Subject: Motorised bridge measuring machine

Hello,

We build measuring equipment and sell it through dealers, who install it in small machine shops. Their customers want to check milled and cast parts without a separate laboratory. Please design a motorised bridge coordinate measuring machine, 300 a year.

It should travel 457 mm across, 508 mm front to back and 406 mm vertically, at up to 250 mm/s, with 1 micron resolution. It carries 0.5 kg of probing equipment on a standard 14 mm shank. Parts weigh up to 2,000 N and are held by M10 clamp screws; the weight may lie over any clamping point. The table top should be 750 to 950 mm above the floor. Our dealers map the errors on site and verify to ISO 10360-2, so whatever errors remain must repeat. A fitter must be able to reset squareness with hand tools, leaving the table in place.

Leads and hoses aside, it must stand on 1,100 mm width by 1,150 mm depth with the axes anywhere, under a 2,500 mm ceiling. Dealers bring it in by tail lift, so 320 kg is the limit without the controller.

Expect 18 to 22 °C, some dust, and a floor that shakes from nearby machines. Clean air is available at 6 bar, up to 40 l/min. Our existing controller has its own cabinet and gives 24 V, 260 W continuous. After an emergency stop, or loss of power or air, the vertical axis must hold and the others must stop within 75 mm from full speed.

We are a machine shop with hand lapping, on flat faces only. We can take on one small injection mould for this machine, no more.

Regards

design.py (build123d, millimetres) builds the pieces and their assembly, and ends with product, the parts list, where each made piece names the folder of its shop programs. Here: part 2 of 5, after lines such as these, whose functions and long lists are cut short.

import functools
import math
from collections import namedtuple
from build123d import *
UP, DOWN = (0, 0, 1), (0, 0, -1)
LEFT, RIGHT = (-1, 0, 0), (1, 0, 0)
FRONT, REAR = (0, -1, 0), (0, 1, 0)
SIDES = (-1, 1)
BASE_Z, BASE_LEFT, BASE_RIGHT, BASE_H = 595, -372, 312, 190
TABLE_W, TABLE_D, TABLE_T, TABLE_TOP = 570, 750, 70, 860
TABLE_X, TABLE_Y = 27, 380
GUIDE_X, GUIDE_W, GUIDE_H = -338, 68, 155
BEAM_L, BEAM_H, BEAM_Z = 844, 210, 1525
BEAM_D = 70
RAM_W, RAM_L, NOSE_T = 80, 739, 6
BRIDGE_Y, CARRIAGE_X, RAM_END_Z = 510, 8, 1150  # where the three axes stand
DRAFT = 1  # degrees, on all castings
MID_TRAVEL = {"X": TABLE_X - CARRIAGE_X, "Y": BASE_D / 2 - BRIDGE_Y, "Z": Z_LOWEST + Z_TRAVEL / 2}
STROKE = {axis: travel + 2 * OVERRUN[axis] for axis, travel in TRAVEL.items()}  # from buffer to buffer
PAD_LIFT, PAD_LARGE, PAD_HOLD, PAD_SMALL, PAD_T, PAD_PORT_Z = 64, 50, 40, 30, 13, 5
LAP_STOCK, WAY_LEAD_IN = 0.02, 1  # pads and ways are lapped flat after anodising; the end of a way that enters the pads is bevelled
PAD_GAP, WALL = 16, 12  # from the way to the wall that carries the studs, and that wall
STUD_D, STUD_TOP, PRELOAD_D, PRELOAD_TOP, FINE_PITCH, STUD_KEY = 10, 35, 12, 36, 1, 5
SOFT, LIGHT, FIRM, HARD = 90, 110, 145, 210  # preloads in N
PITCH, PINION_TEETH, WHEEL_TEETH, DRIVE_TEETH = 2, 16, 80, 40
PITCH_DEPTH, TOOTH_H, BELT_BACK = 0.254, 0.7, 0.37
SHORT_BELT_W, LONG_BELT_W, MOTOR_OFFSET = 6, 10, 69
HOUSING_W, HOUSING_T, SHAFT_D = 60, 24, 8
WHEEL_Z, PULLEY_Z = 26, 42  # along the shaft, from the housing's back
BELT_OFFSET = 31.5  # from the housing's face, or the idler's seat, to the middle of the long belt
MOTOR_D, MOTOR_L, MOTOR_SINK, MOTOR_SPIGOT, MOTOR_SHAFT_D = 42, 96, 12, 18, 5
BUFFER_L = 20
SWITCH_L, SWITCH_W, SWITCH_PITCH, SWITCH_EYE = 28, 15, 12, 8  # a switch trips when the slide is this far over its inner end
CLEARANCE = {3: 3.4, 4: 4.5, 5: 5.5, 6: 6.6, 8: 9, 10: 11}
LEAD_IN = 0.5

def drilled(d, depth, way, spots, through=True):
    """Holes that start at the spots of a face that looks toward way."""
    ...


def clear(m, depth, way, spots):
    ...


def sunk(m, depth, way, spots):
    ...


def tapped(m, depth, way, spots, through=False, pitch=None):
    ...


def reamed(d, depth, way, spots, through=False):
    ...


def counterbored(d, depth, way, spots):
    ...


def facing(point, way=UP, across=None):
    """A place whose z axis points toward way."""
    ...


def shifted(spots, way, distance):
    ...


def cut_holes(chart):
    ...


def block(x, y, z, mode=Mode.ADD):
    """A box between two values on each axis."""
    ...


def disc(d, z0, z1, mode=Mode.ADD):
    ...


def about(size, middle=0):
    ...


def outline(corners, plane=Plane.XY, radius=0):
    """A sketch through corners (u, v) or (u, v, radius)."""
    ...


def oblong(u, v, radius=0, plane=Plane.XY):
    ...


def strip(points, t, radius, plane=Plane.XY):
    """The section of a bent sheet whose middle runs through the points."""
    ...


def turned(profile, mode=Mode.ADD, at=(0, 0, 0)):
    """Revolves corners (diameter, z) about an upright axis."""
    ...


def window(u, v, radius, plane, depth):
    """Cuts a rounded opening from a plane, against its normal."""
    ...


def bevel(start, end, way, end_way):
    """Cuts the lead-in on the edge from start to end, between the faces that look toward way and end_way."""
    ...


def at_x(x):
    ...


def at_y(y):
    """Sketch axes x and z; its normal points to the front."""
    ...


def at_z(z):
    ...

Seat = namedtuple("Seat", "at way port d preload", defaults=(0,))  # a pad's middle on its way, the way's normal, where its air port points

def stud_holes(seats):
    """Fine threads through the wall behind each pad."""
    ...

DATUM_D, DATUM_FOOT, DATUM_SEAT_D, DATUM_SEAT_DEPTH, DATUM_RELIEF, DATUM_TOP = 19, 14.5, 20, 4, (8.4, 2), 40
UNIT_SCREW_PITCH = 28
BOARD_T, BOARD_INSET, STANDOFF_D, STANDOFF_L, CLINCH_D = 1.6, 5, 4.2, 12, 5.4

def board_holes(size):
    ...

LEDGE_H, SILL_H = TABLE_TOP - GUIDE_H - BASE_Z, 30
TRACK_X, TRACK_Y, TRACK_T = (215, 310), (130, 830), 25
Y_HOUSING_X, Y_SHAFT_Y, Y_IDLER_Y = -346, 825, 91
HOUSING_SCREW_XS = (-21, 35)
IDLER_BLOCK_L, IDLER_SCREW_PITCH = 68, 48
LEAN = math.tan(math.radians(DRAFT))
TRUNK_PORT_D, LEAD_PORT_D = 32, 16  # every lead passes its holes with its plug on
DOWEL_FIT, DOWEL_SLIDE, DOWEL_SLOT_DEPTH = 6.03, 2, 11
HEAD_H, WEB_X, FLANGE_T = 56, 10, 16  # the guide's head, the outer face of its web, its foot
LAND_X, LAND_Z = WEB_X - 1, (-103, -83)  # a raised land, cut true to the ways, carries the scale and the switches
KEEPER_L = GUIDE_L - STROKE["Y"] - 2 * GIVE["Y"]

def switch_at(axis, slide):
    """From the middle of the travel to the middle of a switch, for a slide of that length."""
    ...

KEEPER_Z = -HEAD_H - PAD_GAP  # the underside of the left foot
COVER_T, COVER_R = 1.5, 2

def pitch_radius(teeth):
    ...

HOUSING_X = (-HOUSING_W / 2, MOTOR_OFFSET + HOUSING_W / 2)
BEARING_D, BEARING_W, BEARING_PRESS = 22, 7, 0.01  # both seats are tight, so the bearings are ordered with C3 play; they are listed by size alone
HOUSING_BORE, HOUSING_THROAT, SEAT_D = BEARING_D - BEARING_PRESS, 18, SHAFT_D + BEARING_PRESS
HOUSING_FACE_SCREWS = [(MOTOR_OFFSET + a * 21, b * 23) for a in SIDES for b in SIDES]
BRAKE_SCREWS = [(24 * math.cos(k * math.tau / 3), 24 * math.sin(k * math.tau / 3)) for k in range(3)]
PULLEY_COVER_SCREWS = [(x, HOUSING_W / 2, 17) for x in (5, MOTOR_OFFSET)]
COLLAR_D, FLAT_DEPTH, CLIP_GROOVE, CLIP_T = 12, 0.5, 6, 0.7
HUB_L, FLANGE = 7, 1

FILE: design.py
def make_motor_shaft():
    with BuildPart() as shaft:
        disc(MOTOR_SHAFT_D, -90, PULLEY_Z - MOTOR_SINK)
        block((MOTOR_SHAFT_D / 2 - FLAT_DEPTH, MOTOR_SHAFT_D), about(MOTOR_SHAFT_D), (15, PULLEY_Z), Mode.SUBTRACT)
    return shaft.part


BRAKE_D, BRAKE_L = 56, 29


def make_brake():
    """Flanged spring-applied brake, 78 N at the belt; its mounting face lies on z = 0."""
    with BuildPart() as brake:
        turned([(14, 0), (BRAKE_D, 0), (BRAKE_D, BRAKE_L, 1), (14, BRAKE_L), (14, 12.1), (40.4, 12.1), (40.4, 3.9), (14, 3.9)])
        cut_holes([clear(3, BRAKE_L, DOWN, [(*p, 0) for p in BRAKE_SCREWS])])
    return brake.part


def make_brake_rotor():
    with BuildPart() as rotor:
        turned([(0, 4), (40, 4), (40, 12), (13, 12), (13, 20), (0, 20)])
        with BuildSketch():
            Circle(SHAFT_D / 2 + 0.01)
            with Locations((SHAFT_D - FLAT_DEPTH + 0.02, 0)):
                Rectangle(SHAFT_D, SHAFT_D, mode=Mode.SUBTRACT)
        extrude(amount=BRAKE_L, mode=Mode.SUBTRACT)
    return rotor.part


IDLER_D = round(2 * (pitch_radius(DRIVE_TEETH) - PITCH_DEPTH - TOOTH_H), 2)
IDLER_BORE, IDLER_BEARING_W, IDLER_W, IDLER_RIM = 16, 5, 13, 28  # two 688 bearings
IDLER_SEAT = BELT_OFFSET - IDLER_W / 2 + IDLER_W - 2 * IDLER_BEARING_W
IDLER_PIN_TOP = IDLER_SEAT + 2 * IDLER_BEARING_W + 3
IDLER_PIN_D, IDLER_NECK_D, IDLER_SLIDE = 16, 10.5, 6
IDLER_PIN_HOLE = tapped(6, 14, DOWN, [(0, 0, 0)])


def make_idler():
    with BuildPart() as idler:
        seat, bore = IDLER_W - 2 * IDLER_BEARING_W, IDLER_BORE - BEARING_PRESS
        turned([(14, 0), (IDLER_RIM, 0), (IDLER_RIM, FLANGE), (IDLER_D, FLANGE), (IDLER_D, IDLER_W - FLANGE), (IDLER_RIM, IDLER_W - FLANGE), (IDLER_RIM, IDLER_W),
                (bore + 2 * LEAD_IN, IDLER_W), (bore, IDLER_W - LEAD_IN), (bore, seat), (14, seat)])
    return idler.part


def make_idler_pin():
    groove = IDLER_SEAT + 2 * IDLER_BEARING_W
    with BuildPart() as pin:
        turned([(0, 0), (IDLER_PIN_D, 0), (IDLER_PIN_D, IDLER_SEAT - 4), (IDLER_NECK_D, IDLER_SEAT - 4), (IDLER_NECK_D, IDLER_SEAT), (SEAT_D, IDLER_SEAT), (SEAT_D, groove), (CLIP_GROOVE, groove),
                (CLIP_GROOVE, groove + CLIP_T + 0.1), (SHAFT_D, groove + CLIP_T + 0.1), (SHAFT_D, IDLER_PIN_TOP - LEAD_IN), (SHAFT_D - 2 * LEAD_IN, IDLER_PIN_TOP), (0, IDLER_PIN_TOP)])
        cut_holes([IDLER_PIN_HOLE])
    return pin.part


IDLER_BLOCK_FOOT, IDLER_BLOCK_WEB = 10, 12
_foot = IDLER_BLOCK_FOOT - HOUSING_W / 2
IDLER_BLOCK_SIDE = [(-IDLER_BLOCK_L / 2, -HOUSING_W / 2), (IDLER_BLOCK_L / 2, -HOUSING_W / 2), (IDLER_BLOCK_L / 2, _foot), (10, _foot, 5.5), (10, 12, 4), (-10, 12, 4), (-10, _foot, 5.5), (-IDLER_BLOCK_L / 2, _foot)]
IDLER_BLOCK_SLOTS = [(s * IDLER_SCREW_PITCH / 2, -HOUSING_T / 2) for s in SIDES]
IDLER_BLOCK_HOLES = [clear(6, HOUSING_T, DOWN, [(0, 0, -HOUSING_T)]), counterbored(13, HOUSING_T - IDLER_BLOCK_WEB, DOWN, [(0, 0, -HOUSING_T)])]


def make_idler_block():
    """The idler pin seats on z = 0; the block slides in its slots to tighten the belt."""
    with BuildPart() as carrier:
        extrude(outline(IDLER_BLOCK_SIDE), HOUSING_T, dir=DOWN)
        with BuildSketch(at_y(-HOUSING_W / 2)):
            with Locations(*IDLER_BLOCK_SLOTS):
                SlotCenterToCenter(IDLER_SLIDE, CLEARANCE[5])
        extrude(amount=IDLER_BLOCK_FOOT, dir=REAR, mode=Mode.SUBTRACT)
        cut_holes(IDLER_BLOCK_HOLES)
    return carrier.part


# The belt clamp: x along the belt, y outward from the line between the pulleys, z across the belt.
# Its lug holds the blade in the belt's middle plane, so that the pull doesn't twist the blade.
CLAMP_L, CLAMP_W, CLAMP_Y, JAW_Y = 26, 25, (13.1, 18.1), (6.75, 11.75)
CLAMP_SCREWS = [(a * 9, CLAMP_Y[1], b * 9.5) for a in SIDES for b in SIDES]
BLADE_ROOT, BLADE_PITCH, BLADE_T, BLADE_W, BLADE_REACH = 24.5, 14, 1, 24, 102.5
LUG_END, LUG_Z = BLADE_ROOT + 4.5, (-6.5, -BLADE_T / 2)
TIP_W, TIP_PITCH, TIP_EDGE = 56, 44, 6  # the slide's end takes the whole moment: 170 N on each screw at the rated pull
BLADE_ROOT_HOLES = [(s * BLADE_PITCH / 2, BLADE_ROOT) for s in SIDES]
CLAMP_HOLES = [clear(3, CLAMP_Y[1] - CLAMP_Y[0], REAR, CLAMP_SCREWS), tapped(3, LUG_Z[1] - LUG_Z[0], UP, [(*p, LUG_Z[1]) for p in BLADE_ROOT_HOLES], True)]


def make_belt_clamp():
    with BuildPart() as clamp:
        block(about(CLAMP_L), CLAMP_Y, about(CLAMP_W))
        block(about(CLAMP_L), (CLAMP_Y[1], LUG_END), LUG_Z)
        cut_holes(CLAMP_HOLES)
    return clamp.part


def make_belt_jaw():  # a bought clamp plate; its teeth, which lie in the belt's, are left off
    with BuildPart() as jaw:
        block(about(CLAMP_L), JAW_Y, about(CLAMP_W))
        cut_holes([drilled(3, CLAMP_Y[1], REAR, CLAMP_SCREWS)])
    return jaw.part


BLADE_TIP_HOLES = [(s * TIP_PITCH / 2, BLADE_ROOT + BLADE_REACH) for s in SIDES]
Z_CLAMP_DROP = 29  # the Z clamp lies this far below the middle of the ram head
Z_BLADE_TIP_HOLES = [(Z_CLAMP_DROP, 57), (Z_CLAMP_DROP, 75)]


def blade_holes(tip):
    return [clear(m, BLADE_T, DOWN, [(*p, 0) for p in spots]) for m, spots in ((3, BLADE_ROOT_HOLES), (4, tip))]


def make_link_blade():
    """Stiff along the belt and soft across it, so that the belt can't steer the slide."""
    tip = BLADE_ROOT + BLADE_REACH
    half = [(BLADE_W / 2, BLADE_ROOT - 3), (TIP_W / 2, tip - TIP_EDGE), (TIP_W / 2, tip + TIP_EDGE - 0.5)]
    with BuildPart() as blade:
        extrude(outline(half + [(-x, y) for x, y in reversed(half)], radius=2), BLADE_T)
        cut_holes(blade_holes(BLADE_TIP_HOLES))
    return blade.part


def make_ram_blade():
    (low, high), root, tip = about(2 * TIP_EDGE, Z_CLAMP_DROP), BLADE_ROOT - 4.5, Z_BLADE_TIP_HOLES[-1][1] + TIP_EDGE - 0.5
    with BuildPart() as blade:
        extrude(outline([(-BLADE_W / 2, root), (-BLADE_W / 2, 42), (low, tip), (high, tip), (high, 50), (BLADE_W / 2, 30), (BLADE_W / 2, root)], radius=2), BLADE_T)
        cut_holes(blade_holes(Z_BLADE_TIP_HOLES))
    return blade.part


# ================================================================ bridge
# Left leg: its origin is the middle of the guide's top, under the beam.
LEG_H = BEAM_Z - BEAM_H / 2 - TABLE_TOP
LEG_W, FOOT_W, FOOT_L, FOOT_TOP = 120, 152, 280, 47
LEG_REAR, LEG_WALL, LEG_CAP, LEG_EDGE = 110, 7, 20, 7
FLARE_Z, LEG_FACED = 130, 135
# z, width, front and rear of the flare from the foot to the column
FLARE_ROWS = [(FOOT_TOP, FOOT_W, -140, 140), (59, 143, -115, 133), (73, 134, -89, 124), (89, 126, -69, 118), (108, 121, -57, 115), (FLARE_Z, LEG_W, -53, 114)]
TUNNEL_W, CHEEK, HOLLOW_Y = GUIDE_W + 2 * PAD_GAP, 10, (-90, 92)
LIFT_Y, SIDE_Y, HOLD_X, HOLD_Y = 106, 112, -12.5, 58
HATCH_Z, HATCH_OPENING, HATCH_SIZE, HATCH_T = 280, (72, 220), (104, 250), 2
HATCH_SCREWS = [(a * 44, LEG_REAR, HATCH_Z + b * 100) for a in SIDES for b in SIDES]
X_SHAFT = (-389, -85)  # x and z on the beam
X_SHAFT_ON_LEG = (X_SHAFT[0] + TABLE_X - GUIDE_X, X_SHAFT[1] + BEAM_Z - TABLE_TOP)
LEG_PORT = (32, LEG_REAR, 500)
BEAM_SCREWS = [(x, s * 14) for x in (369, 407) for s in SIDES]  # from the beam's middle, at each end
BEAM_DOWELS, BEAM_PORT_X, BEAM_PORT_D = (354, 388), 410, 14  # the switches' leads pass with their M8 plugs on
PLATE_SCREW_SPOTS = [(s * 60, z) for s in SIDES for z in (-58, 20)]
KEEPER_SCREWS = [(-63, y, KEEPER_Z) for y in (-120, -50, 50, 120)]
LIFT_SEATS = [Seat((0, s * LIFT_Y, 0), UP, (0, -s, 0), PAD_LIFT) for s in SIDES]
# Three studs set the bridge: the front lifting stud and the two outer ones. The sprung pads lie toward the table and are set on the bench.
INNER_SEATS = [Seat((GUIDE_W / 2, s * SIDE_Y, -HEAD_H / 2), RIGHT, (0, -s, 0), PAD_LARGE, HARD) for s in SIDES]
OUTER_SEATS = [Seat((-GUIDE_W / 2, s * SIDE_Y, -HEAD_H / 2), LEFT, (0, -s, 0), PAD_LARGE) for s in SIDES]
HOLD_SEATS = [Seat((HOLD_X, s * HOLD_Y, -HEAD_H), DOWN, (0, s, 0), PAD_HOLD, HARD) for s in SIDES]  # they keep both lifting pads loaded up to a pull of 72 N
FRONT_STUD, DATUM_STUD = shifted([s.at for s in LIFT_SEATS], UP, PAD_GAP)
LOCK_Z = 26  # set screws lock the lifting studs


def on_leg(spots, side, leg_x):
    """Spots at one end of the beam, as they lie on the top of that leg."""
    return [(side * x + TABLE_X - leg_x, y, LEG_H) for x, y in spots]


def leg_top_holes(side, leg_x):
    return [
        tapped(8, LEG_CAP, UP, on_leg(BEAM_SCREWS, side, leg_x), True),
        reamed(6, 10, UP, on_leg([(x, 0) for x in BEAM_DOWELS], side, leg_x)),
        drilled(BEAM_PORT_D, LEG_CAP + 6, UP, on_leg([(BEAM_PORT_X, 0)], side, leg_x)),
    ]


LEFT_LEG_HOLES = [
    *leg_top_holes(-1, GUIDE_X),
    *[counterbored(28, FOOT_W / 2 - TUNNEL_W / 2 - WALL, seats[0].way, shifted([s.at for s in seats], seats[0].way, (FOOT_W - GUIDE_W) / 2)) for seats in (INNER_SEATS, OUTER_SEATS)],
    *stud_holes(INNER_SEATS + OUTER_SEATS),
    tapped(STUD_D, 22, DOWN, [FRONT_STUD], True, FINE_PITCH),
    drilled(STUD_D - FINE_PITCH, 54, DOWN, [FRONT_STUD], False),  # for a key from above
    tapped(STUD_D, DATUM_TOP + 2 - PAD_GAP, DOWN, [DATUM_STUD], False, FINE_PITCH),
    drilled(DATUM_SEAT_D, DATUM_SEAT_DEPTH, DOWN, [DATUM_STUD], False),
    tapped(6, 16, DOWN, KEEPER_SCREWS),
    *[tapped(4, 8, (0, s, 0), [(x, s * FOOT_L / 2, z) for x, z in PLATE_SCREW_SPOTS]) for s in SIDES],
    tapped(4, FOOT_L / 2 - LIFT_Y - 3, FRONT, [(0, -FOOT_L / 2, LOCK_Z)], True),
    tapped(4, LEG_WALL + 1, REAR, HATCH_SCREWS, True),
    tapped(5, LEG_WALL + 1, REAR, [(X_SHAFT_ON_LEG[0] + v, LEG_REAR, X_SHAFT_ON_LEG[1] - u) for u, v in HOUSING_FACE_SCREWS], True),
    drilled(TRUNK_PORT_D, LEG_WALL + 1, REAR, [LEG_PORT]),
]


def leg_section(z, width, front, rear, radius=LEG_EDGE):
    """Front and rear are crowned by the draft from the parting at x = 0."""
    half, crown = width / 2, width * LEAN
    return outline([(0, front), (half, front + crown, radius), (half, rear - crown, radius), (0, rear), (-half, rear - crown, radius), (-half, front + crown, radius)], at_z(z))


def left_leg_skin(stock=0):
    ends = FOOT_L / 2 + 4
    rows = [(FOOT_TOP, FOOT_W, -ends, ends), *FLARE_ROWS[1:]]
    with BuildPart() as skin:
        extrude(leg_section(FOOT_TOP, *rows[0][1:]), FOOT_TOP - KEEPER_Z + stock, dir=DOWN)
        loft([leg_section(*row) for row in rows])
        loft([leg_section(*rows[-1]), leg_section(LEG_H + stock, LEG_W, -BEAM_D / 2, rows[-1][3])])
    return skin.part


def left_leg_core(prints=0):
    """The tunnel over the guide, the hollow of the column and the openings for hatch and motor; prints lengthen it past the skin."""
    inner, rear = LEG_W - 2 * LEG_WALL, LEG_REAR - LEG_WALL - 1
    with BuildPart() as core:
        extrude(oblong(about(TUNNEL_W), (KEEPER_Z - 10 - prints, PAD_GAP), 4, at_y(0)), FOOT_L / 2 + 5 + prints, both=True)
        extrude(oblong(about(FOOT_W - 2 * CHEEK), (KEEPER_Z + 20, FOOT_TOP - 4), 8, at_y(0)), SIDE_Y - PAD_LARGE / 2 - 5, both=True)  # the cheeks are thin between the pads
        loft([oblong(about(TUNNEL_W), HOLLOW_Y, 6, at_z(PAD_GAP - 6)), oblong(about(TUNNEL_W), HOLLOW_Y, 6, at_z(FOOT_TOP)), oblong(about(inner), (-48, rear), 6, at_z(FLARE_ROWS[3][0])),
              oblong(about(inner), (FLARE_ROWS[-1][2] + LEG_WALL + 1, rear), 6, at_z(FLARE_Z)), oblong(about(inner), (LEG_WALL + 1 - BEAM_D / 2, rear), 6, at_z(LEG_H - LEG_CAP))], ruled=True)
        extrude(oblong(about(HATCH_OPENING[0]), about(HATCH_OPENING[1], HATCH_Z), 12, at_y(rear - 10)), 24 + prints, dir=REAR)
        with Locations(facing((X_SHAFT_ON_LEG[0], rear - 10, X_SHAFT_ON_LEG[1] - MOTOR_OFFSET), REAR)):
            disc(MOTOR_D + 5, 0, 24 + prints)
    return core.part


def make_left_leg():
    with BuildPart() as leg:
        add(left_leg_skin())
        add(left_leg_core(), mode=Mode.SUBTRACT)
        window((LEG_REAR, FOOT_L), (LEG_FACED, 2 * LEG_H), 10, at_x(FOOT_W), 2 * FOOT_W)  # the rear and both ends of the foot are faced
        for side in SIDES:
            block(about(FOOT_W), (side * FOOT_L / 2, side * FOOT_L), (KEEPER_Z, FLARE_Z), Mode.SUBTRACT)
        cut_holes(LEFT_LEG_HOLES)
    return leg.part


FOOT_PLATE_W, FOOT_PLATE_TOP, FOOT_PLATE_T = 136, 32, 2


def make_foot_plate():
    gap, half = GUIDE_W / 2 + 2, FOOT_PLATE_W / 2
    with BuildPart() as plate:
        extrude(outline([(-half, KEEPER_Z, 2), (-gap, KEEPER_Z, 2), (-gap, 2, 2), (gap, 2, 2), (gap, KEEPER_Z, 2), (half, KEEPER_Z, 2), (half, FOOT_PLATE_TOP, 8), (-half, FOOT_PLATE_TOP, 8)]), FOOT_PLATE_T)
        cut_holes([clear(4, FOOT_PLATE_T, DOWN, [(*p, 0) for p in PLATE_SCREW_SPOTS])])
    return plate.part


READER_L, READER_W, READER_H, READER_GAP, READER_EARS, READER_PITCH, READER_CROSS = 44, 16, 28, 1.3, 54, 30, 21
LOOP_X = -42  # the Y cables rise here, between the guide and the outer cheek
KEEPER_WINDOW, KEEPER_WINDOW_Y = (16, 44), 40  # the trunks pass the rear one with their plugs on, the read head's lead the front one
KEEPER_WINDOWS = [(about(KEEPER_WINDOW[0], LOOP_X), about(KEEPER_WINDOW[1], s * KEEPER_WINDOW_Y), 6) for s in SIDES]
Y_BELT_X = Y_HOUSING_X - HOUSING_T - BELT_OFFSET
BLADE_SEAT_X, BLADE_NOTCH, KEEPER_EDGE = Y_BELT_X + BLADE_T / 2 - GUIDE_X, 72, LAND_X - 3
Y_KEEPER_HOLES = [
    clear(6, WALL, DOWN, shifted(KEEPER_SCREWS, DOWN, WALL)),
    *stud_holes(HOLD_SEATS),
    tapped(3, 8, DOWN, [(LAND_X - READER_CROSS, s * READER_PITCH / 2, KEEPER_Z - WALL) for s in SIDES]),
    tapped(4, 8, LEFT, [(BLADE_SEAT_X, s * TIP_PITCH / 2, KEEPER_Z - WALL / 2) for s in SIDES]),
]


def make_left_keeper():
    half = [(KEEPER_EDGE, KEEPER_L / 2, 4), (-FOOT_W / 2, KEEPER_L / 2, 4), (-FOOT_W / 2, BLADE_NOTCH / 2, 4), (BLADE_SEAT_X, BLADE_NOTCH / 2, 6.5)]
    with BuildPart() as keeper:
        extrude(outline(half + [(x, -y, r) for x, y, r in reversed(half)], at_z(KEEPER_Z)), WALL, dir=DOWN)
        for x, y, radius in KEEPER_WINDOWS:
            window(x, y, radius, at_z(KEEPER_Z), WALL)
        cut_holes(Y_KEEPER_HOLES)
    return keeper.part


LINK_BOARD, LINK_BOARD_Z = (110, 60), HATCH_Z + 45
HATCH_POSTS = [(v, LEG_REAR + HATCH_T, LINK_BOARD_Z + u) for u, v in board_holes(LINK_BOARD)]
MANIFOLD_Z, MANIFOLD_PITCH = HATCH_Z - 70, 12


def make_hatch():
    with BuildPart() as hatch:
        extrude(oblong(about(HATCH_SIZE[0]), about(HATCH_SIZE[1], HATCH_Z), 6, at_y(LEG_REAR)), HATCH_T, dir=REAR)
        cut_holes([clear(4, HATCH_T, FRONT, HATCH_SCREWS + unit_screws_across(MANIFOLD_Z)), drilled(STANDOFF_D, HATCH_T, REAR, HATCH_POSTS)])
    return hatch.part


def unit_screws_across(z):
    return [(s * UNIT_SCREW_PITCH / 2, LEG_REAR, z) for s in SIDES]


# Right leg: its origin is the middle of its column, at the height of the guide's top.
RIGHT_LEG_X, RIGHT_LEG_W = 412, 80
TRACK_TOP = BASE_Z + LEDGE_H + TRACK_T - TABLE_TOP
RIGHT_FOOT_Z, JAW_X, JAW_TIP, WEB_FACE, JAW_TOP = TRACK_TOP - TRACK_T - PAD_GAP, -135, -154, -90, -82
RIGHT_LIFT = Seat((JAW_X, 0, TRACK_TOP), UP, REAR, PAD_LIFT)  # its stud levels the beam; at the rear buffer it stands behind the granite, open to a key
RIGHT_HOLD = Seat((JAW_X + 2, 0, TRACK_TOP - TRACK_T), DOWN, REAR, PAD_SMALL, LIGHT)
RIGHT_KEEPER_SCREWS = [(x, s * 20, RIGHT_FOOT_Z) for x in (-76, -46) for s in SIDES]
RIGHT_AIR_PORT = (WEB_FACE - 1, 20, TRACK_TOP + 8)
CORE_PRINT_D, CORE_PRINT_ZS = 30, (-70, 210, 490)
RIGHT_LEG_HOLES = [
    *leg_top_holes(1, RIGHT_LEG_X),
    tapped(STUD_D, 34, DOWN, [(JAW_X, 0, TRACK_TOP + PAD_GAP - 1)], True, FINE_PITCH),
    tapped(6, 12, DOWN, RIGHT_KEEPER_SCREWS),
    tapped(4, JAW_X - JAW_TIP - 2, LEFT, [(JAW_TIP - 1, 0, TRACK_TOP + LOCK_Z)], True),
    drilled(8, 20, LEFT, [RIGHT_AIR_PORT]),
]


def right_leg_skin(stock=0):
    half, top, bottom = RIGHT_LEG_W / 2, LEG_H + stock, RIGHT_FOOT_Z - stock
    side = outline([(-half, top), (half, top), (half, -110, 40), (14, bottom), (WEB_FACE, bottom), (WEB_FACE, TRACK_TOP + PAD_GAP, 4), (JAW_TIP, TRACK_TOP + PAD_GAP, 4), (JAW_TIP, JAW_TOP, 4), (-half, JAW_TOP, 30)], at_y(0))
    with BuildPart() as skin:
        extrude(side, BEAM_D / 2, both=True, taper=DRAFT)
        fillet([e for face in skin.faces().filter_by(Axis.Y) for e in face.edges() if bottom + 2 < e.center().Z < top - 2], 3)
    return skin.part


def right_leg_core(prints=0):
    half, floor = RIGHT_LEG_W / 2 - LEG_WALL, RIGHT_FOOT_Z + LEG_CAP
    side = outline([(-half, LEG_H - LEG_CAP), (half, LEG_H - LEG_CAP), (half, -108), (14, floor), (WEB_FACE + 14, floor), (WEB_FACE + 14, JAW_TOP - 12), (-half, JAW_TOP - 12)], at_y(0), 6)
    with BuildPart() as core:
        extrude(side, BEAM_D / 2 - LEG_WALL, both=True)
        with Locations(*[facing((0, 0, z), REAR) for z in CORE_PRINT_ZS]):
            disc(CORE_PRINT_D, 0, BEAM_D / 2 + 1 + prints)
    return core.part


def make_right_leg():
    with BuildPart() as leg:
        add(right_leg_skin(2))
        add(right_leg_core(), mode=Mode.SUBTRACT)
        block(about(400), about(100), (RIGHT_FOOT_Z, LEG_H), Mode.INTERSECT)  # top and sole are faced
        cut_holes(RIGHT_LEG_HOLES)
    return leg.part


RIGHT_KEEPER_HOLES = [clear(6, WALL, DOWN, shifted(RIGHT_KEEPER_SCREWS, DOWN, WALL)), *stud_holes([RIGHT_HOLD])]


def make_right_keeper():
    with BuildPart() as keeper:
        extrude(oblong((JAW_TIP + 4, -30), about(60), 6, at_z(RIGHT_FOOT_Z)), WALL, dir=DOWN)
        cut_holes(RIGHT_KEEPER_HOLES)
    return keeper.part


# Beam: its origin is its middle.
BEAM_WALL, BEAM_CAP_T, BEAM_WEB, BEAM_RIB = 6, 3, 5, 36
BEAM_PORTS = [(a * 25, b * (BEAM_H - WALL) / 2) for a in SIDES for b in SIDES]
BRACKET_W, BRACKET_SCREW_Z, X_SWITCH_Z, X_SCALE_Z = 26, 26, 34, -34
BRACKET_X = (BEAM_L - BRACKET_W) / 2
SADDLE_L = BEAM_L - 2 * BRACKET_W - 2 * BUFFER_L - STROKE["X"]
X_SWITCH_XS, X_LEAD_Z = [s * switch_at("X", SADDLE_L) for s in SIDES], 60
ACCESS_D = 14
_front, _rear, _top = BEAM_WALL - BEAM_D / 2, BEAM_D / 2 - BEAM_WALL, BEAM_H / 2 - WALL
BEAM_VOIDS = [[(_front, s * BEAM_WEB / 2), (_rear - 5, s * BEAM_WEB / 2), (_rear - 5, s * BEAM_RIB), (_rear, s * (BEAM_RIB + 6)), (_rear, s * _top), (_front, s * _top)] for s in SIDES]
BEAM_HOLES = [
    clear(8, WALL, DOWN, [(s * x, y, -BEAM_H / 2) for s in SIDES for x, y in BEAM_SCREWS]),
    reamed(DOWEL_FIT, WALL, DOWN, [(s * x, 0, -BEAM_H / 2) for s in SIDES for x in BEAM_DOWELS], True),
    drilled(BEAM_PORT_D, WALL, DOWN, [(s * BEAM_PORT_X, 0, -BEAM_H / 2) for s in SIDES]),
    drilled(ACCESS_D, (BEAM_H + BEAM_WEB) / 2, UP, [(s * x, y, BEAM_H / 2) for s in SIDES for x, y in BEAM_SCREWS]),
    tapped(5, BEAM_WALL + 5, REAR, [(a * BRACKET_X, BEAM_D / 2, b * BRACKET_SCREW_Z) for a in SIDES for b in SIDES], True),
    tapped(3, 7, REAR, [(x + s * SWITCH_PITCH / 2, BEAM_D / 2, X_SWITCH_Z) for x in X_SWITCH_XS for s in SIDES]),
    drilled(BEAM_PORT_D, BEAM_WALL, REAR, [(s * BRACKET_X, BEAM_D / 2, X_LEAD_Z) for s in SIDES]),
    *[tapped(4, 9, (s, 0, 0), [(s * BEAM_L / 2, *p) for p in BEAM_PORTS]) for s in SIDES],
]
BEAM_BEVELS = [((-BEAM_L / 2, s * BEAM_D / 2, -BEAM_H / 2), (-BEAM_L / 2, s * BEAM_D / 2, BEAM_H / 2), (0, s, 0)) for s in SIDES]
BEAM_BEVELS += [((-BEAM_L / 2, -BEAM_D / 2, s * BEAM_H / 2), (-BEAM_L / 2, BEAM_D / 2, s * BEAM_H / 2), (0, 0, s)) for s in SIDES]


def make_beam():
    with BuildPart() as beam:
        extrude(oblong(about(BEAM_D), about(BEAM_H), 2, at_x(0)), BEAM_L / 2, both=True)
        for void in BEAM_VOIDS:
            extrude(outline(void, at_x(0), 3), BEAM_L / 2, both=True, mode=Mode.SUBTRACT)
        for edge in BEAM_BEVELS:
            bevel(*edge, LEFT)
        cut_holes(BEAM_HOLES)
    return beam.part


def make_beam_cap():
    with BuildPart() as cap:
        extrude(oblong(about(BEAM_D), about(BEAM_H), 2), BEAM_CAP_T)
        cut_holes([clear(4, BEAM_CAP_T, DOWN, [(*p, 0) for p in BEAM_PORTS])])
    return cap.part


X_IDLER_SEAT = LEG_REAR + 23
X_BELT_Y = X_IDLER_SEAT - BELT_OFFSET
TRAY_Y, BRACKET_FOOT, BRACKET_ARM = 156, 10, 15
X_BUFFER_Y = BEAM_D / 2 + PAD_GAP + WALL / 2
IDLER_LUG_T = 12


def bracket_corners(side):
    """Side view; the right one has a lug for the idler."""
    y0, y1, foot = BEAM_D / 2, BEAM_D / 2 + BRACKET_FOOT, BRACKET_SCREW_Z + 8
    lug = [(X_IDLER_SEAT, -BRACKET_ARM, 5.5), (X_IDLER_SEAT, X_SHAFT[1] - 14), (X_IDLER_SEAT + IDLER_LUG_T, X_SHAFT[1] - 14), (X_IDLER_SEAT + IDLER_LUG_T, -BRACKET_ARM, 5.5)] * (side > 0)
    return [(y0, -foot), (y1, -foot), (y1, -BRACKET_ARM, 5.5), *lug, (TRAY_Y, -BRACKET_ARM), (TRAY_Y, BRACKET_ARM), (y1, BRACKET_ARM, 5.5), (y1, foot), (y0, foot)]


def bracket_holes(side):
    return [
        clear(5, BRACKET_FOOT, FRONT, [(0, BEAM_D / 2, s * BRACKET_SCREW_Z) for s in SIDES]),
        tapped(4, 11, (-side, 0, 0), [(-side * BRACKET_W / 2, X_BUFFER_Y, 0)]),
        tapped(4, 9, REAR, [(0, TRAY_Y, s * 8) for s in SIDES]),
        *[drilled(10, IDLER_LUG_T + 12, REAR, [(0, X_IDLER_SEAT + IDLER_LUG_T + 6, -BRACKET_SCREW_Z)])] * (side > 0),
    ]

def make_beam_bracket(side):
    with BuildPart() as bracket:
        extrude(outline(bracket_corners(side), at_x(0)), BRACKET_W / 2, both=True)
        with BuildSketch(at_y(X_IDLER_SEAT)):
            with Locations((0, X_SHAFT[1])):
                SlotCenterToCenter(IDLER_SLIDE, CLEARANCE[6])
        extrude(amount=IDLER_LUG_T, dir=REAR, mode=Mode.SUBTRACT)
        cut_holes(bracket_holes(side))
    return bracket.part


TRAY_FLOOR, TRAY_TOP, TRAY_LIP = -104, 90, 108
TRAY_FLOOR_X, TRAY_WALL_Y = (-290, BRACKET_X - BRACKET_W / 2 - 1), 118
GUARD_EDGE, TRAY_EDGE = about(9, X_BELT_Y)  # the slot for the blade
GUARD_Y, GUARD_ROOF, GUARD_X = 86, -53, (X_SHAFT[0] - HOUSING_W / 2 + 2, BEAM_L / 2 + 6)
GUARD_FLOOR_X, GUARD_REACH = -302, 139
GUARD_SCREWS = [(x, 131, TRAY_FLOOR - COVER_T / 2) for x in (-260, -20, 375)]


def make_belt_tray():
    """Carries the X cable loop; its front wall parts the loop from the belt."""
    y, half, (left, right), drive = TRAY_Y + COVER_T / 2, BEAM_L / 2, TRAY_FLOOR_X, X_SHAFT[0] + HOUSING_W / 2 + 3
    with BuildPart() as tray:
        block(about(BEAM_L), (TRAY_Y, TRAY_Y + COVER_T), (TRAY_FLOOR + 8, TRAY_TOP - 8))
        extrude(strip([(y, 0), (y, TRAY_FLOOR), (TRAY_WALL_Y, TRAY_FLOOR), (TRAY_WALL_Y, TRAY_FLOOR + 10)], COVER_T, COVER_R, at_x(left)), right - left, dir=RIGHT)
        extrude(strip([(TRAY_WALL_Y, TRAY_FLOOR + 4), (TRAY_WALL_Y, GUARD_ROOF), (TRAY_EDGE, GUARD_ROOF)], COVER_T, COVER_R, at_x(drive)), right - drive, dir=RIGHT)
        block((GUARD_X[0], drive), (TRAY_EDGE, TRAY_WALL_Y - 4), about(COVER_T, GUARD_ROOF))  # the lip laps over the drive
        extrude(strip([(y, 0), (y, TRAY_TOP), (TRAY_LIP, TRAY_TOP)], COVER_T, COVER_R, at_x(-half)), BEAM_L, dir=RIGHT)
        cut_holes([clear(4, COVER_T, FRONT, [(a * BRACKET_X, TRAY_Y, b * 8) for a in SIDES for b in SIDES]), drilled(CLINCH_D, COVER_T, DOWN, GUARD_SCREWS)])
    return tray.part


def make_belt_guard():
    """Slides over the X belt from the right; with the tray it leaves a slot for the blade."""
    (left, right), floor = GUARD_X, TRAY_FLOOR - COVER_T
    with BuildPart() as guard:
        extrude(strip([(GUARD_EDGE, GUARD_ROOF), (GUARD_Y, GUARD_ROOF), (GUARD_Y, floor + 5)], COVER_T, COVER_R, at_x(left)), right - 4 - left, dir=RIGHT)
        block((TRAY_FLOOR_X[1] + 1, right - 4), (GUARD_EDGE, X_IDLER_SEAT - 2), about(COVER_T, GUARD_ROOF))  # over the idler's pin
        extrude(strip([(GUARD_Y, X_SHAFT[1]), (GUARD_Y, floor), (GUARD_REACH, floor)], COVER_T, COVER_R, at_x(GUARD_FLOOR_X)), right - 4 - GUARD_FLOOR_X, dir=RIGHT)
        extrude(strip([(BRACKET_X, GUARD_Y), (right, GUARD_Y), (right, X_IDLER_SEAT - 2)], COVER_T, COVER_R, at_z(floor + 5)), GUARD_ROOF - floor - 10, dir=UP)
        cut_holes([clear(4, COVER_T, UP, GUARD_SCREWS)])
    return guard.part


PULLEY_COVER_Z = PULLEY_Z + 1.5


def make_pulley_cover():
    """Covers the X drive's short belt; its long side is screwed to the housing and shuts the guard's left end."""
    (x0, x1), y, z, rim = HOUSING_X, (HOUSING_W + COVER_T) / 2, PULLEY_COVER_Z + COVER_T / 2, HOUSING_T + 2
    with BuildPart() as cover:
        extrude(strip([(-y, rim), (-y, z), (y, z), (y, 10)], COVER_T, COVER_R, at_x(x0 + 3)), x1 - x0 - 6, dir=RIGHT)
        block((x0 + 3, 16), about(COVER_T, y), (GUARD_Y - LEG_REAR, 10))
        extrude(strip([(x0 - 1, rim), (x0 - 1, z), (x1 + 1, z), (x1 + 1, rim)], COVER_T, COVER_R, at_y(0)), y - 4, both=True)
        cut_holes([clear(4, COVER_T, FRONT, PULLEY_COVER_SCREWS)])
    return cover.part


# ================================================================ carriage: its origin is the beam's axis, behind the ram
SADDLE_IN, SADDLE_OUT = BEAM_D / 2 + PAD_GAP, BEAM_D / 2 + PAD_GAP + WALL
SADDLE_TOP, SADDLE_BOTTOM = BEAM_H / 2 + PAD_GAP + WALL, 4 - BEAM_H / 2
RAM_Y = -SADDLE_OUT - PAD_GAP - RAM_W / 2
SLEEVE_IN, SLEEVE_OUT, SLEEVE_TOP = RAM_W / 2 + PAD_GAP, RAM_W / 2 + PAD_GAP + WALL, 199
X_PAD_X, X_TOP_X, X_PAD_Z, Z_PAD_X, Z_PAD_ZS, Z_SIDE_ZS = 100, 78, 68, 22, (-74, 97), (-64, 120)
X_PAD_SPOTS = [(-X_PAD_X, 0), (X_PAD_X, -X_PAD_Z), (X_PAD_X, X_PAD_Z)]


def inward(x):
    return RIGHT if x < 0 else LEFT


X_FRONT_SEATS = [Seat((x, -BEAM_D / 2, z), FRONT, inward(x), PAD_LARGE) for x, z in X_PAD_SPOTS]
X_REAR_SEATS = [Seat((x, BEAM_D / 2, z), REAR, inward(x), PAD_LARGE, HARD if z > 0 else FIRM) for x, z in X_PAD_SPOTS]  # the upper one also holds the overhang, 125 N
X_TOP_SEATS = [Seat((s * X_TOP_X, 0, BEAM_H / 2), UP, inward(s), PAD_LARGE) for s in SIDES]
X_BOTTOM_SEAT = Seat((0, 0, -BEAM_H / 2), DOWN, RIGHT, PAD_LARGE, HARD)  # it keeps both top pads loaded at the belt's peak pull
# The ram stands on three fixed pads in front and two on the left, whose studs are set from outside with the ram in.
# The sprung pads behind it face the beam, and are set on the bench. At the nose the pads bear 35 N from any side.
Z_PAD_SPOTS = [(-Z_PAD_X, Z_PAD_ZS[0], PAD_SMALL, SOFT), (Z_PAD_X, Z_PAD_ZS[0], PAD_SMALL, SOFT), (0, Z_PAD_ZS[1], PAD_LARGE, FIRM)]
Z_REAR_SEATS = [Seat((x, RAM_Y + RAM_W / 2, z), REAR, UP if z < 0 else DOWN, d, preload) for x, z, d, preload in Z_PAD_SPOTS]
Z_FRONT_SEATS = [Seat((x, RAM_Y - RAM_W / 2, z), FRONT, UP if z < 0 else DOWN, d) for x, z, d, _ in Z_PAD_SPOTS]
Z_SIDE_SEATS = [Seat((s * RAM_W / 2, RAM_Y, z), (s, 0, 0), UP if z < 0 else DOWN, PAD_LARGE, FIRM if s > 0 else 0) for z in Z_SIDE_ZS for s in SIDES]
SLEEVE_SCREWS = [(s * (SLEEVE_IN + WALL / 2), -SADDLE_OUT, z) for s in SIDES for z in (-88, 10, 100)]
SLEEVE_DOWELS = [(s * (SLEEVE_IN + WALL / 2), -SADDLE_OUT, -30) for s in SIDES]
X_KEEPER_W = 56
X_KEEPER_SCREWS = [(a * 18, b * (SADDLE_IN + WALL / 2), SADDLE_BOTTOM) for a in SIDES for b in SIDES]
Z_HOUSING_Y, Z_SHAFT_X, Z_SPAN = -10, -35, 492
Z_SHAFT_Z, Z_BELT_Y = SADDLE_TOP + HOUSING_W / 2, Z_HOUSING_Y - HOUSING_T - BELT_OFFSET
Z_HOUSING_SPOTS = [(Z_SHAFT_X + x, Z_HOUSING_Y - HOUSING_T / 2, SADDLE_TOP) for x in HOUSING_SCREW_XS]
LINK_Z = X_SHAFT[1] + BLADE_ROOT + BLADE_REACH
LINK_SCREWS = [(s * 19, SADDLE_OUT, LINK_Z + 13) for s in SIDES]
SPACER_L, WING_SPACER_L, SPACER_THREAD = 15, 35, 8  # the covers stand on hexagon spacers
HOOD_SPOTS = [(s * 45, SADDLE_OUT, z) for s in SIDES for z in (-15, 127)]
WING_SPOTS = [(-SADDLE_IN - WALL / 2, -80), (-35, SADDLE_TOP - WALL / 2), (45, SADDLE_TOP - WALL / 2)]
REGULATOR_AT = (-118, -SADDLE_OUT, 76)
REGULATOR_SCREWS = [(REGULATOR_AT[0], -SADDLE_OUT, REGULATOR_AT[2] + s * 21) for s in SIDES]
REGULATOR_PORT = (-84, -SADDLE_OUT, -45)
SUPPLY_PORT, Z_AIR_PORT = (10, SADDLE_OUT, 76), (Z_PAD_X, -SADDLE_OUT, 30)
SADDLE_SECTION = [(-SADDLE_OUT, SADDLE_BOTTOM), (-SADDLE_IN, SADDLE_BOTTOM), (-SADDLE_IN, SADDLE_TOP - WALL, 3), (SADDLE_IN, SADDLE_TOP - WALL, 3), (SADDLE_IN, SADDLE_BOTTOM), (SADDLE_OUT, SADDLE_BOTTOM),
                  (SADDLE_OUT, SADDLE_TOP, 2), (-SADDLE_OUT, SADDLE_TOP, 2)]
SADDLE_WINDOWS = [(about(READER_L + 2), about(READER_W + 2, X_SCALE_Z), 3), ((-115, -80), (48, 105), 8), ((-115, -80), (-85, -30), 8), ((80, 115), (-38, 22), 8)]  # in the rear wall
SADDLE_HOLES = [
    *stud_holes(X_FRONT_SEATS + X_REAR_SEATS + X_TOP_SEATS),
    tapped(PRELOAD_D, WALL, FRONT, shifted([s.at for s in Z_REAR_SEATS], REAR, PAD_GAP), True, FINE_PITCH),
    clear(6, WALL, FRONT, SLEEVE_SCREWS),
    reamed(DOWEL_FIT, WALL, FRONT, SLEEVE_DOWELS, True),
    tapped(4, WALL, FRONT, REGULATOR_SCREWS, True),
    drilled(16, WALL, FRONT, [REGULATOR_PORT, Z_AIR_PORT]),
    drilled(12, WALL, REAR, [SUPPLY_PORT]),
    drilled(12, WALL, REAR, shifted(SLEEVE_SCREWS, REAR, 2 * SADDLE_OUT)),  # for the key
    drilled(25, WALL, REAR, [(s.at[0], SADDLE_OUT, s.at[2]) for s in Z_REAR_SEATS]),  # for key and socket spanner, on the bench
    tapped(5, WALL, REAR, LINK_SCREWS, True),
    tapped(4, WALL, REAR, HOOD_SPOTS[::2], True),
    tapped(4, SPACER_THREAD + 2, REAR, HOOD_SPOTS[1::2]),
    tapped(3, 7, REAR, [(s * READER_EARS / 2, SADDLE_OUT, X_SCALE_Z) for s in SIDES]),
    tapped(5, WALL, UP, Z_HOUSING_SPOTS, True),
    tapped(5, 10, DOWN, X_KEEPER_SCREWS),
    *[tapped(4, SPACER_THREAD + 2, (s, 0, 0), [(s * SADDLE_L / 2, *p) for p in WING_SPOTS]) for s in SIDES],
]


def make_saddle():
    with BuildPart() as saddle:
        extrude(outline(SADDLE_SECTION, at_x(0)), SADDLE_L / 2, both=True)
        for x, z, radius in SADDLE_WINDOWS:
            window(x, z, radius, at_y(SADDLE_IN), WALL)
        cut_holes(SADDLE_HOLES)
    return saddle.part


X_KEEPER_Z = -SADDLE_TOP
X_KEEPER_HOLES = [clear(5, SADDLE_BOTTOM - X_KEEPER_Z, DOWN, [(x, y, X_KEEPER_Z) for x, y, _ in X_KEEPER_SCREWS]), *stud_holes([X_BOTTOM_SEAT])]


def make_saddle_keeper():
    with BuildPart() as keeper:
        block(about(X_KEEPER_W), about(2 * SADDLE_OUT), (X_KEEPER_Z, SADDLE_BOTTOM))
        block(about(X_KEEPER_W), about(2 * SADDLE_IN), (X_KEEPER_Z + WALL, 0), Mode.SUBTRACT)
        cut_holes(X_KEEPER_HOLES)
    return keeper.part


SLEEVE_FRONT, SLEEVE_BEVEL = RAM_Y - SLEEVE_OUT, 6
SLEEVE_SECTION = [(-SLEEVE_OUT, -SADDLE_OUT), (-SLEEVE_OUT, SLEEVE_FRONT + SLEEVE_BEVEL), (SLEEVE_BEVEL - SLEEVE_OUT, SLEEVE_FRONT), (SLEEVE_OUT - SLEEVE_BEVEL, SLEEVE_FRONT), (SLEEVE_OUT, SLEEVE_FRONT + SLEEVE_BEVEL),
                  (SLEEVE_OUT, -SADDLE_OUT), (SLEEVE_IN, -SADDLE_OUT), (SLEEVE_IN, RAM_Y - SLEEVE_IN, 3), (-SLEEVE_IN, RAM_Y - SLEEVE_IN, 3), (-SLEEVE_IN, -SADDLE_OUT)]
Z_SCALE_Y, Z_READER_Z = RAM_Y + 32, 50
FRAME_SCREWS = [(y, z) for y in (-155, -85) for z in (152, 186)]
Z_BUFFER = (61, RAM_Y)
SLEEVE_SIDE_WINDOW, SLEEVE_FRONT_WINDOW = ((-160, -112), (-35, 60), 8), (about(84), (-35, 60), 8)
Z_READER_WINDOW = (about(READER_W + 2, Z_SCALE_Y), about(READER_L + 2, Z_READER_Z), 3)
SLEEVE_HOLES = [
    *stud_holes(Z_FRONT_SEATS + Z_SIDE_SEATS),
    tapped(6, 13, REAR, SLEEVE_SCREWS),
    reamed(6, 10, REAR, SLEEVE_DOWELS),
    *[tapped(4, WALL, (s, 0, 0), [(s * SLEEVE_OUT, *p) for p in FRAME_SCREWS], True) for s in SIDES],
    tapped(3, 7, LEFT, [(-SLEEVE_OUT, Z_SCALE_Y, Z_READER_Z + s * READER_EARS / 2) for s in SIDES]),
    tapped(4, 11, UP, [(*Z_BUFFER, SLEEVE_TOP)]),
]


def make_ram_sleeve():
    with BuildPart() as sleeve:
        extrude(outline(SLEEVE_SECTION, at_z(SADDLE_BOTTOM)), SLEEVE_TOP - SADDLE_BOTTOM, dir=UP)
        window(*SLEEVE_SIDE_WINDOW, at_x(SLEEVE_OUT), 2 * SLEEVE_OUT)
        window(*SLEEVE_FRONT_WINDOW, at_y(SLEEVE_FRONT), WALL)
        window(*Z_READER_WINDOW, at_x(-SLEEVE_IN), WALL)
        cut_holes(SLEEVE_HOLES)
    return sleeve.part


LINK_L = X_BELT_Y - BLADE_T / 2 - SADDLE_OUT
LINK_SIZE = (TIP_W, 26)
LINK_HOLES = [clear(5, LINK_L, REAR, shifted(LINK_SCREWS, REAR, LINK_L)), tapped(4, 9, REAR, [(s * TIP_PITCH / 2, SADDLE_OUT + LINK_L, LINK_Z) for s in SIDES])]


def make_link_block():
    with BuildPart() as link:
        block(about(LINK_SIZE[0]), (SADDLE_OUT, SADDLE_OUT + LINK_L), about(LINK_SIZE[1], LINK_Z + 7))
        cut_holes(LINK_HOLES)
    return link.part


TOWER_W, TOWER_BEVEL, TOWER_FRONT, TOWER_BOTTOM, TOWER_TOP, CAP_H, TOWER_T = 148, 18, -200, -133, 685, 34, 2
FRAME_T, FRAME_FRONT, FRAME_BOTTOM, FRAME_WEB_BOTTOM = 4, -170, 139, 200
FRAME_WEB = Z_HOUSING_Y - HOUSING_T
TOWER_REAR, TOWER_APRON = FRAME_WEB - 4, -140
Z_IDLER_Z = Z_SHAFT_Z + Z_SPAN
TOWER_HEAD_SCREWS = [(y, TOWER_TOP - WALL / 2) for y in (-140, -60)]
TOWER_SCREWS = [(-52, z) for z in (235, 470, 655)] + [(-155, 250)]
RAM_HEAD_Z = RAM_END_Z + NOSE_T + RAM_L + WALL / 2 - BEAM_Z
Z_SWITCH_X, Z_SWITCH_ZS = 56, [RAM_HEAD_Z + MID_TRAVEL["Z"] + s * switch_at("Z", WALL) for s in SIDES]
CARRIAGE_BOARD_Z = 250
FRAME_POSTS = [(u, FRAME_WEB, CARRIAGE_BOARD_Z + v) for u, v in board_holes(LINK_BOARD)]
FRAME_PORT, FRAME_PORT_D = (10, FRAME_WEB, 304), 24
FRAME_WINDOWS = [((-140, -50), z, 12) for z in ((270, 440), (500, 630))]
LOOP_CLIP = (-SLEEVE_OUT, -100, 470)
FRAME_HOLES = [
    *[sunk(4, FRAME_T, (s, 0, 0), [(s * (SLEEVE_OUT + FRAME_T), *p) for p in FRAME_SCREWS + TOWER_HEAD_SCREWS]) for s in SIDES],
    *[tapped(4, FRAME_T, (s, 0, 0), [(s * (SLEEVE_OUT + FRAME_T), *p) for p in TOWER_SCREWS], True) for s in SIDES],
    tapped(3, FRAME_T, FRONT, [(Z_SWITCH_X, FRAME_WEB, z + s * SWITCH_PITCH / 2) for z in Z_SWITCH_ZS for s in SIDES], True),
    drilled(STANDOFF_D, FRAME_T, FRONT, FRAME_POSTS),
]


def make_tower_frame():
    x, y = SLEEVE_OUT + FRAME_T / 2, FRAME_WEB + FRAME_T / 2
    with BuildPart() as frame:
        extrude(strip([(-x, FRAME_FRONT), (-x, y), (x, y), (x, FRAME_FRONT)], FRAME_T, FRAME_T, at_z(FRAME_BOTTOM)), TOWER_TOP - FRAME_BOTTOM, dir=UP)
        block(about(TOWER_W), (FRAME_WEB - 12, 0), (0, FRAME_WEB_BOTTOM), Mode.SUBTRACT)  # the Z drive stands under the web
        for y_span, z_span, radius in FRAME_WINDOWS:
            window(y_span, z_span, radius, at_x(TOWER_W), 2 * TOWER_W)
        with BuildSketch(at_y(FRAME_WEB)):
            with Locations((Z_SHAFT_X, Z_IDLER_Z)):
                SlotCenterToCenter(IDLER_SLIDE, CLEARANCE[6], rotation=90)
            with Locations((FRAME_PORT[0], FRAME_PORT[2])):
                Circle(FRAME_PORT_D / 2)
        extrude(amount=FRAME_T, dir=REAR, mode=Mode.SUBTRACT)
        cut_holes(FRAME_HOLES)
    return frame.part


CAP_SCREWS = [(s * 40, -75, TOWER_TOP) for s in SIDES]
HEAD_PORT = (-60, -160, TOWER_TOP)
TOWER_HEAD_HOLES = [
    drilled(12.5, WALL, UP, [(0, RAM_Y, TOWER_TOP)]),
    drilled(8, WALL, UP, [HEAD_PORT]),
    tapped(4, WALL, UP, [(*Z_BUFFER, TOWER_TOP), *CAP_SCREWS], True),
    *[tapped(4, 10, (s, 0, 0), [(s * SLEEVE_OUT, *p) for p in TOWER_HEAD_SCREWS]) for s in SIDES],
]


def make_tower_head():
    with BuildPart() as head:
        extrude(oblong(about(2 * SLEEVE_OUT), (FRAME_FRONT, FRAME_WEB), 6, at_z(TOWER_TOP)), WALL, dir=DOWN)
        cut_holes(TOWER_HEAD_HOLES)
    return head.part


def tower_plan(inset, rear):
    half, front, bevel = TOWER_W / 2 - inset, TOWER_FRONT + inset, TOWER_BEVEL - inset * (2 - math.sqrt(2))
    return [(-half, rear), (-half, front + bevel), (bevel - half, front), (half - bevel, front), (half, front + bevel), (half, rear)]


def make_tower_cover():
    with BuildPart() as cover:
        extrude(strip(tower_plan(TOWER_T / 2, TOWER_REAR), TOWER_T, 4, at_z(TOWER_BOTTOM)), TOWER_TOP - TOWER_BOTTOM, dir=UP)
        window((TOWER_APRON, 50), (2 * TOWER_BOTTOM, FRAME_BOTTOM), 5, at_x(TOWER_W), 2 * TOWER_W)  # open toward the wings
        cut_holes([clear(4, TOWER_T, (s, 0, 0), [(s * TOWER_W / 2, *p) for p in TOWER_SCREWS]) for s in SIDES])
    return cover.part


CAP_WALL, CAP_SEAT = 2.5, 3


def cap_form(inset=0):
    """The moulded cap's outside, or with inset its inside."""
    with BuildPart() as form:
        extrude(outline(tower_plan(inset, FRAME_WEB + FRAME_T - inset), at_z(TOWER_TOP), 6 - inset), CAP_H - inset, taper=DRAFT)
        fillet(form.faces().sort_by(Axis.Z)[-1].edges(), 3 - inset)
        for spot in CAP_SCREWS:  # wells for the two screws
            d, floor = 9 + 2 * inset, CAP_SEAT if not inset else 0
            turned([(0, floor), (d, floor), (d + 2 * LEAN * (CAP_H - floor), CAP_H), (0, CAP_H)], Mode.SUBTRACT, spot)
    return form.part


def make_tower_cap():
    with BuildPart() as cap:
        add(cap_form())
        add(cap_form(CAP_WALL), mode=Mode.SUBTRACT)
        cut_holes([clear(4, CAP_SEAT, DOWN, CAP_SCREWS)])
    return cap.part


WING_T, WING_EDGE, WING_SEAM = 2.5, 8, 0.5  # the wall is what forming leaves of a 4 mm sheet
WING_END = SADDLE_L / 2 + WING_SPACER_L + WING_T
WING_RIM, WING_TIP = ((-160, 81), (-127, 157)), ((-80, 76), (-106, 147))  # y and z spans at the tower and at the outer end
WING_NOTCH_Y, WING_NOTCH_TOP, WING_SKIRT = (-41, 68), 111, 20
ADJUST_HOLE_D, WING_SEAT, WING_NOSE = 20, 2, -158.5  # the wall is spot-faced under the screws, and its front edge trimmed blunt


def wing_form(side, inset=0, past=0):
    """The wing's outside, or with inset its inside; past carries it on beyond the rim."""
    depth = WING_END - TOWER_W / 2
    sections = []
    for x in (TOWER_W / 2 - past, WING_END - inset):
        share, spans = (x - TOWER_W / 2) / depth, []
        for rim, tip in zip(WING_RIM, WING_TIP):
            spans.append([a + (b - a) * share - way * inset * math.hypot(1, (b - a) / depth) for a, b, way in zip(rim, tip, SIDES)])
        sections.append(oblong(*spans, WING_EDGE + 2 - inset, at_x(side * x)))
    with BuildPart() as form:
        loft(sections, ruled=True)
        fillet(form.faces().sort_by(Axis.X)[-(side > 0)].edges(), WING_EDGE - 2 - inset)
    return form.part


def wing_holes(side):
    adjust = drilled(ADJUST_HOLE_D, 60, FRONT, [(REGULATOR_AT[0], WING_RIM[0][0], REGULATOR_AT[2])])
    way, spots, sunk = (side, 0, 0), [(side * WING_END, *p) for p in WING_SPOTS], WING_T - WING_SEAT
    return [clear(4, WING_SEAT, way, shifted(spots, way, -sunk)), counterbored(9, sunk, way, spots)] + [adjust] * (side < 0)


def wing_notch():
    """The wing straddles the beam and passes over the legs and the brackets."""
    front, rear = WING_NOTCH_Y
    return outline([(front, -150), (105, -150), (105, WING_SKIRT, 11), (rear, WING_SKIRT), (rear, WING_NOTCH_TOP, 11), (front, WING_NOTCH_TOP, 11)], at_x(0))


def make_wing(side):
    with BuildPart() as wing:
        add(wing_form(side, past=-WING_SEAM))
        add(wing_form(side, WING_T, 1), mode=Mode.SUBTRACT)
        extrude(wing_notch(), WING_END + 1, both=True, mode=Mode.SUBTRACT)
        split(bisect_by=Plane((0, WING_NOSE, 0), z_dir=REAR))
        cut_holes(wing_holes(side))
    return wing.part


HOOD_Y, HOOD_TOP, HOOD_SIDE_BOTTOM = SADDLE_OUT + SPACER_L, 325, 160
HOOD_WINDOW = (about(TIP_W + 6), (LINK_Z - 9, LINK_Z + 48), 4)


def make_hood():
    """Closes the carriage's back, over the Z motor and the board."""
    half, y, reach = TOWER_W / 2 - COVER_T / 2, HOOD_Y + COVER_T / 2, FRAME_WEB + FRAME_T + 1
    with BuildPart() as hood:
        extrude(strip([(y, SADDLE_BOTTOM), (y, HOOD_TOP), (reach, HOOD_TOP)], COVER_T, COVER_R, at_x(0)), half - 4, both=True)
        extrude(strip([(-half, reach), (-half, y), (half, y), (half, reach)], COVER_T, COVER_R, at_z(HOOD_SIDE_BOTTOM)), HOOD_TOP - HOOD_SIDE_BOTTOM - 4, dir=UP)
        window(*HOOD_WINDOW, at_y(HOOD_Y), COVER_T)
        cut_holes([clear(4, COVER_T, FRONT, shifted(HOOD_SPOTS, REAR, SPACER_L))])
    return hood.part


# ================================================================ ram: its origin is the middle of its lower end
RAM_WALL, RAM_PORT, NOSE_PLUG, NOSE_BOSS_D, PROBE_PORT_D = 5, 31, 38, 40, 12
RAM_TOP, ROD_STUD = NOSE_T + RAM_L, 7.5
RAM_PORTS = [(a * RAM_PORT, b * RAM_PORT) for a in SIDES for b in SIDES]
_in, _lug = RAM_W / 2 - RAM_WALL, RAM_PORT - 4
RAM_VOID = [(-_lug, -_in), (_lug, -_in), (_lug, -_lug), (_in, -_lug), (_in, _lug), (_lug, _lug), (_lug, _in), (-_lug, _in), (-_lug, _lug), (-_in, _lug), (-_in, -_lug), (-_lug, -_lug)]
SHANK_D, SHANK_L, SHANK_SCREW_Z, NOSE_PORT = 14, 18, 13, (28, 0)  # the probe head's 14 mm shank
RAM_HOLES = [tapped(4, 12, UP, [(*p, RAM_TOP) for p in RAM_PORTS]), tapped(4, 12, DOWN, [(*p, NOSE_T) for p in RAM_PORTS]), drilled(6, RAM_WALL, REAR, [(0, RAM_W / 2, SHANK_SCREW_Z)])]
RAM_BEVELS = [(((x - y) * RAM_W / 2, (y + x) * RAM_W / 2, NOSE_T), ((x + y) * RAM_W / 2, (y - x) * RAM_W / 2, NOSE_T), (x, y, z)) for x, y, z in (LEFT, RIGHT, FRONT, REAR)]


def make_ram():
    with BuildPart() as ram:
        extrude(oblong(about(RAM_W), about(RAM_W), 2, at_z(NOSE_T)), RAM_L)
        extrude(outline(RAM_VOID, at_z(NOSE_T), 2), RAM_L, dir=UP, mode=Mode.SUBTRACT)
        for edge in RAM_BEVELS:
            bevel(*edge, DOWN)
        cut_holes(RAM_HOLES)
    return ram.part


NOSE_HOLES = [
    sunk(4, NOSE_T, DOWN, [(*p, 0) for p in RAM_PORTS]),
    reamed(SHANK_D, SHANK_L + 1, DOWN, [(0, 0, 0)]),
    drilled(PROBE_PORT_D, NOSE_T, DOWN, [(*NOSE_PORT, 0)]),
    tapped(5, ROD_STUD + 1.5, UP, [(0, 0, NOSE_PLUG)]),
    tapped(4, NOSE_BOSS_D / 2 - SHANK_D / 2 + 1, REAR, [(0, NOSE_BOSS_D / 2, SHANK_SCREW_Z)], True),
]


def make_ram_nose():
    """It lies inside the ram's faces, so that it can't touch a pad."""
    with BuildPart() as nose:
        extrude(oblong(about(RAM_W - 2 * WAY_LEAD_IN), about(RAM_W - 2 * WAY_LEAD_IN), 2), NOSE_T)
        disc(NOSE_BOSS_D, NOSE_T, NOSE_PLUG)
        cut_holes(NOSE_HOLES)
    return nose.part


RAM_HEAD_REAR = Z_BELT_Y - BLADE_T / 2 - RAM_Y
RAM_HEAD_PORT, RAM_HEAD_BORE = (-48, -26), 46
FLAG_X, FLAG_REAR = (51.5, 66), FRAME_WEB - SWITCH_W - 3 - RAM_Y  # the nose that trips the two Z switches
RAM_HEAD_PLAN = [(-57, -40, 4), (FLAG_X[1], -40, 4), (FLAG_X[1], FLAG_REAR, 2), (FLAG_X[0], FLAG_REAR, 2), (FLAG_X[0], RAM_HEAD_REAR, 5.5), (14, RAM_HEAD_REAR, 2), (14, 40, 6), (-40, 40, 4), (-40, -14, 6), (-57, -14, 4)]
RAM_HEAD_HOLES = [
    sunk(4, WALL, UP, [(*p, RAM_TOP + WALL) for p in RAM_PORTS]),
    counterbored(RAM_HEAD_BORE, WALL, UP, [(0, 0, RAM_TOP + WALL)]),
    drilled(PROBE_PORT_D, WALL, UP, [(*RAM_HEAD_PORT, RAM_TOP + WALL)]),
    tapped(4, 9, REAR, [(Z_SHAFT_X + y, RAM_HEAD_REAR, RAM_TOP + WALL / 2) for _, y in Z_BLADE_TIP_HOLES]),
]


def make_ram_head():
    with BuildPart() as head:
        extrude(outline(RAM_HEAD_PLAN, at_z(RAM_TOP)), WALL, dir=UP)
        cut_holes(RAM_HEAD_HOLES)
    return head.part


# ================================================================ bought units
CYLINDER_L, CYLINDER_BORE = 480, 16
ROD_L = 713


def make_balance_cylinder():
    """Seal-less cylinder that hangs from its stud at z = 0; a pipe in its wall leads the air under the piston."""
    with BuildPart() as cylinder:
        turned([(0, 26), (12, 26), (12, 0), (22, 0), (22, -CYLINDER_L), (5.1, -CYLINDER_L), (5.1, 12 - CYLINDER_L), (CYLINDER_BORE + 0.06, 12 - CYLINDER_L), (CYLINDER_BORE + 0.06, -10), (0, -10)])
    return cylinder.part
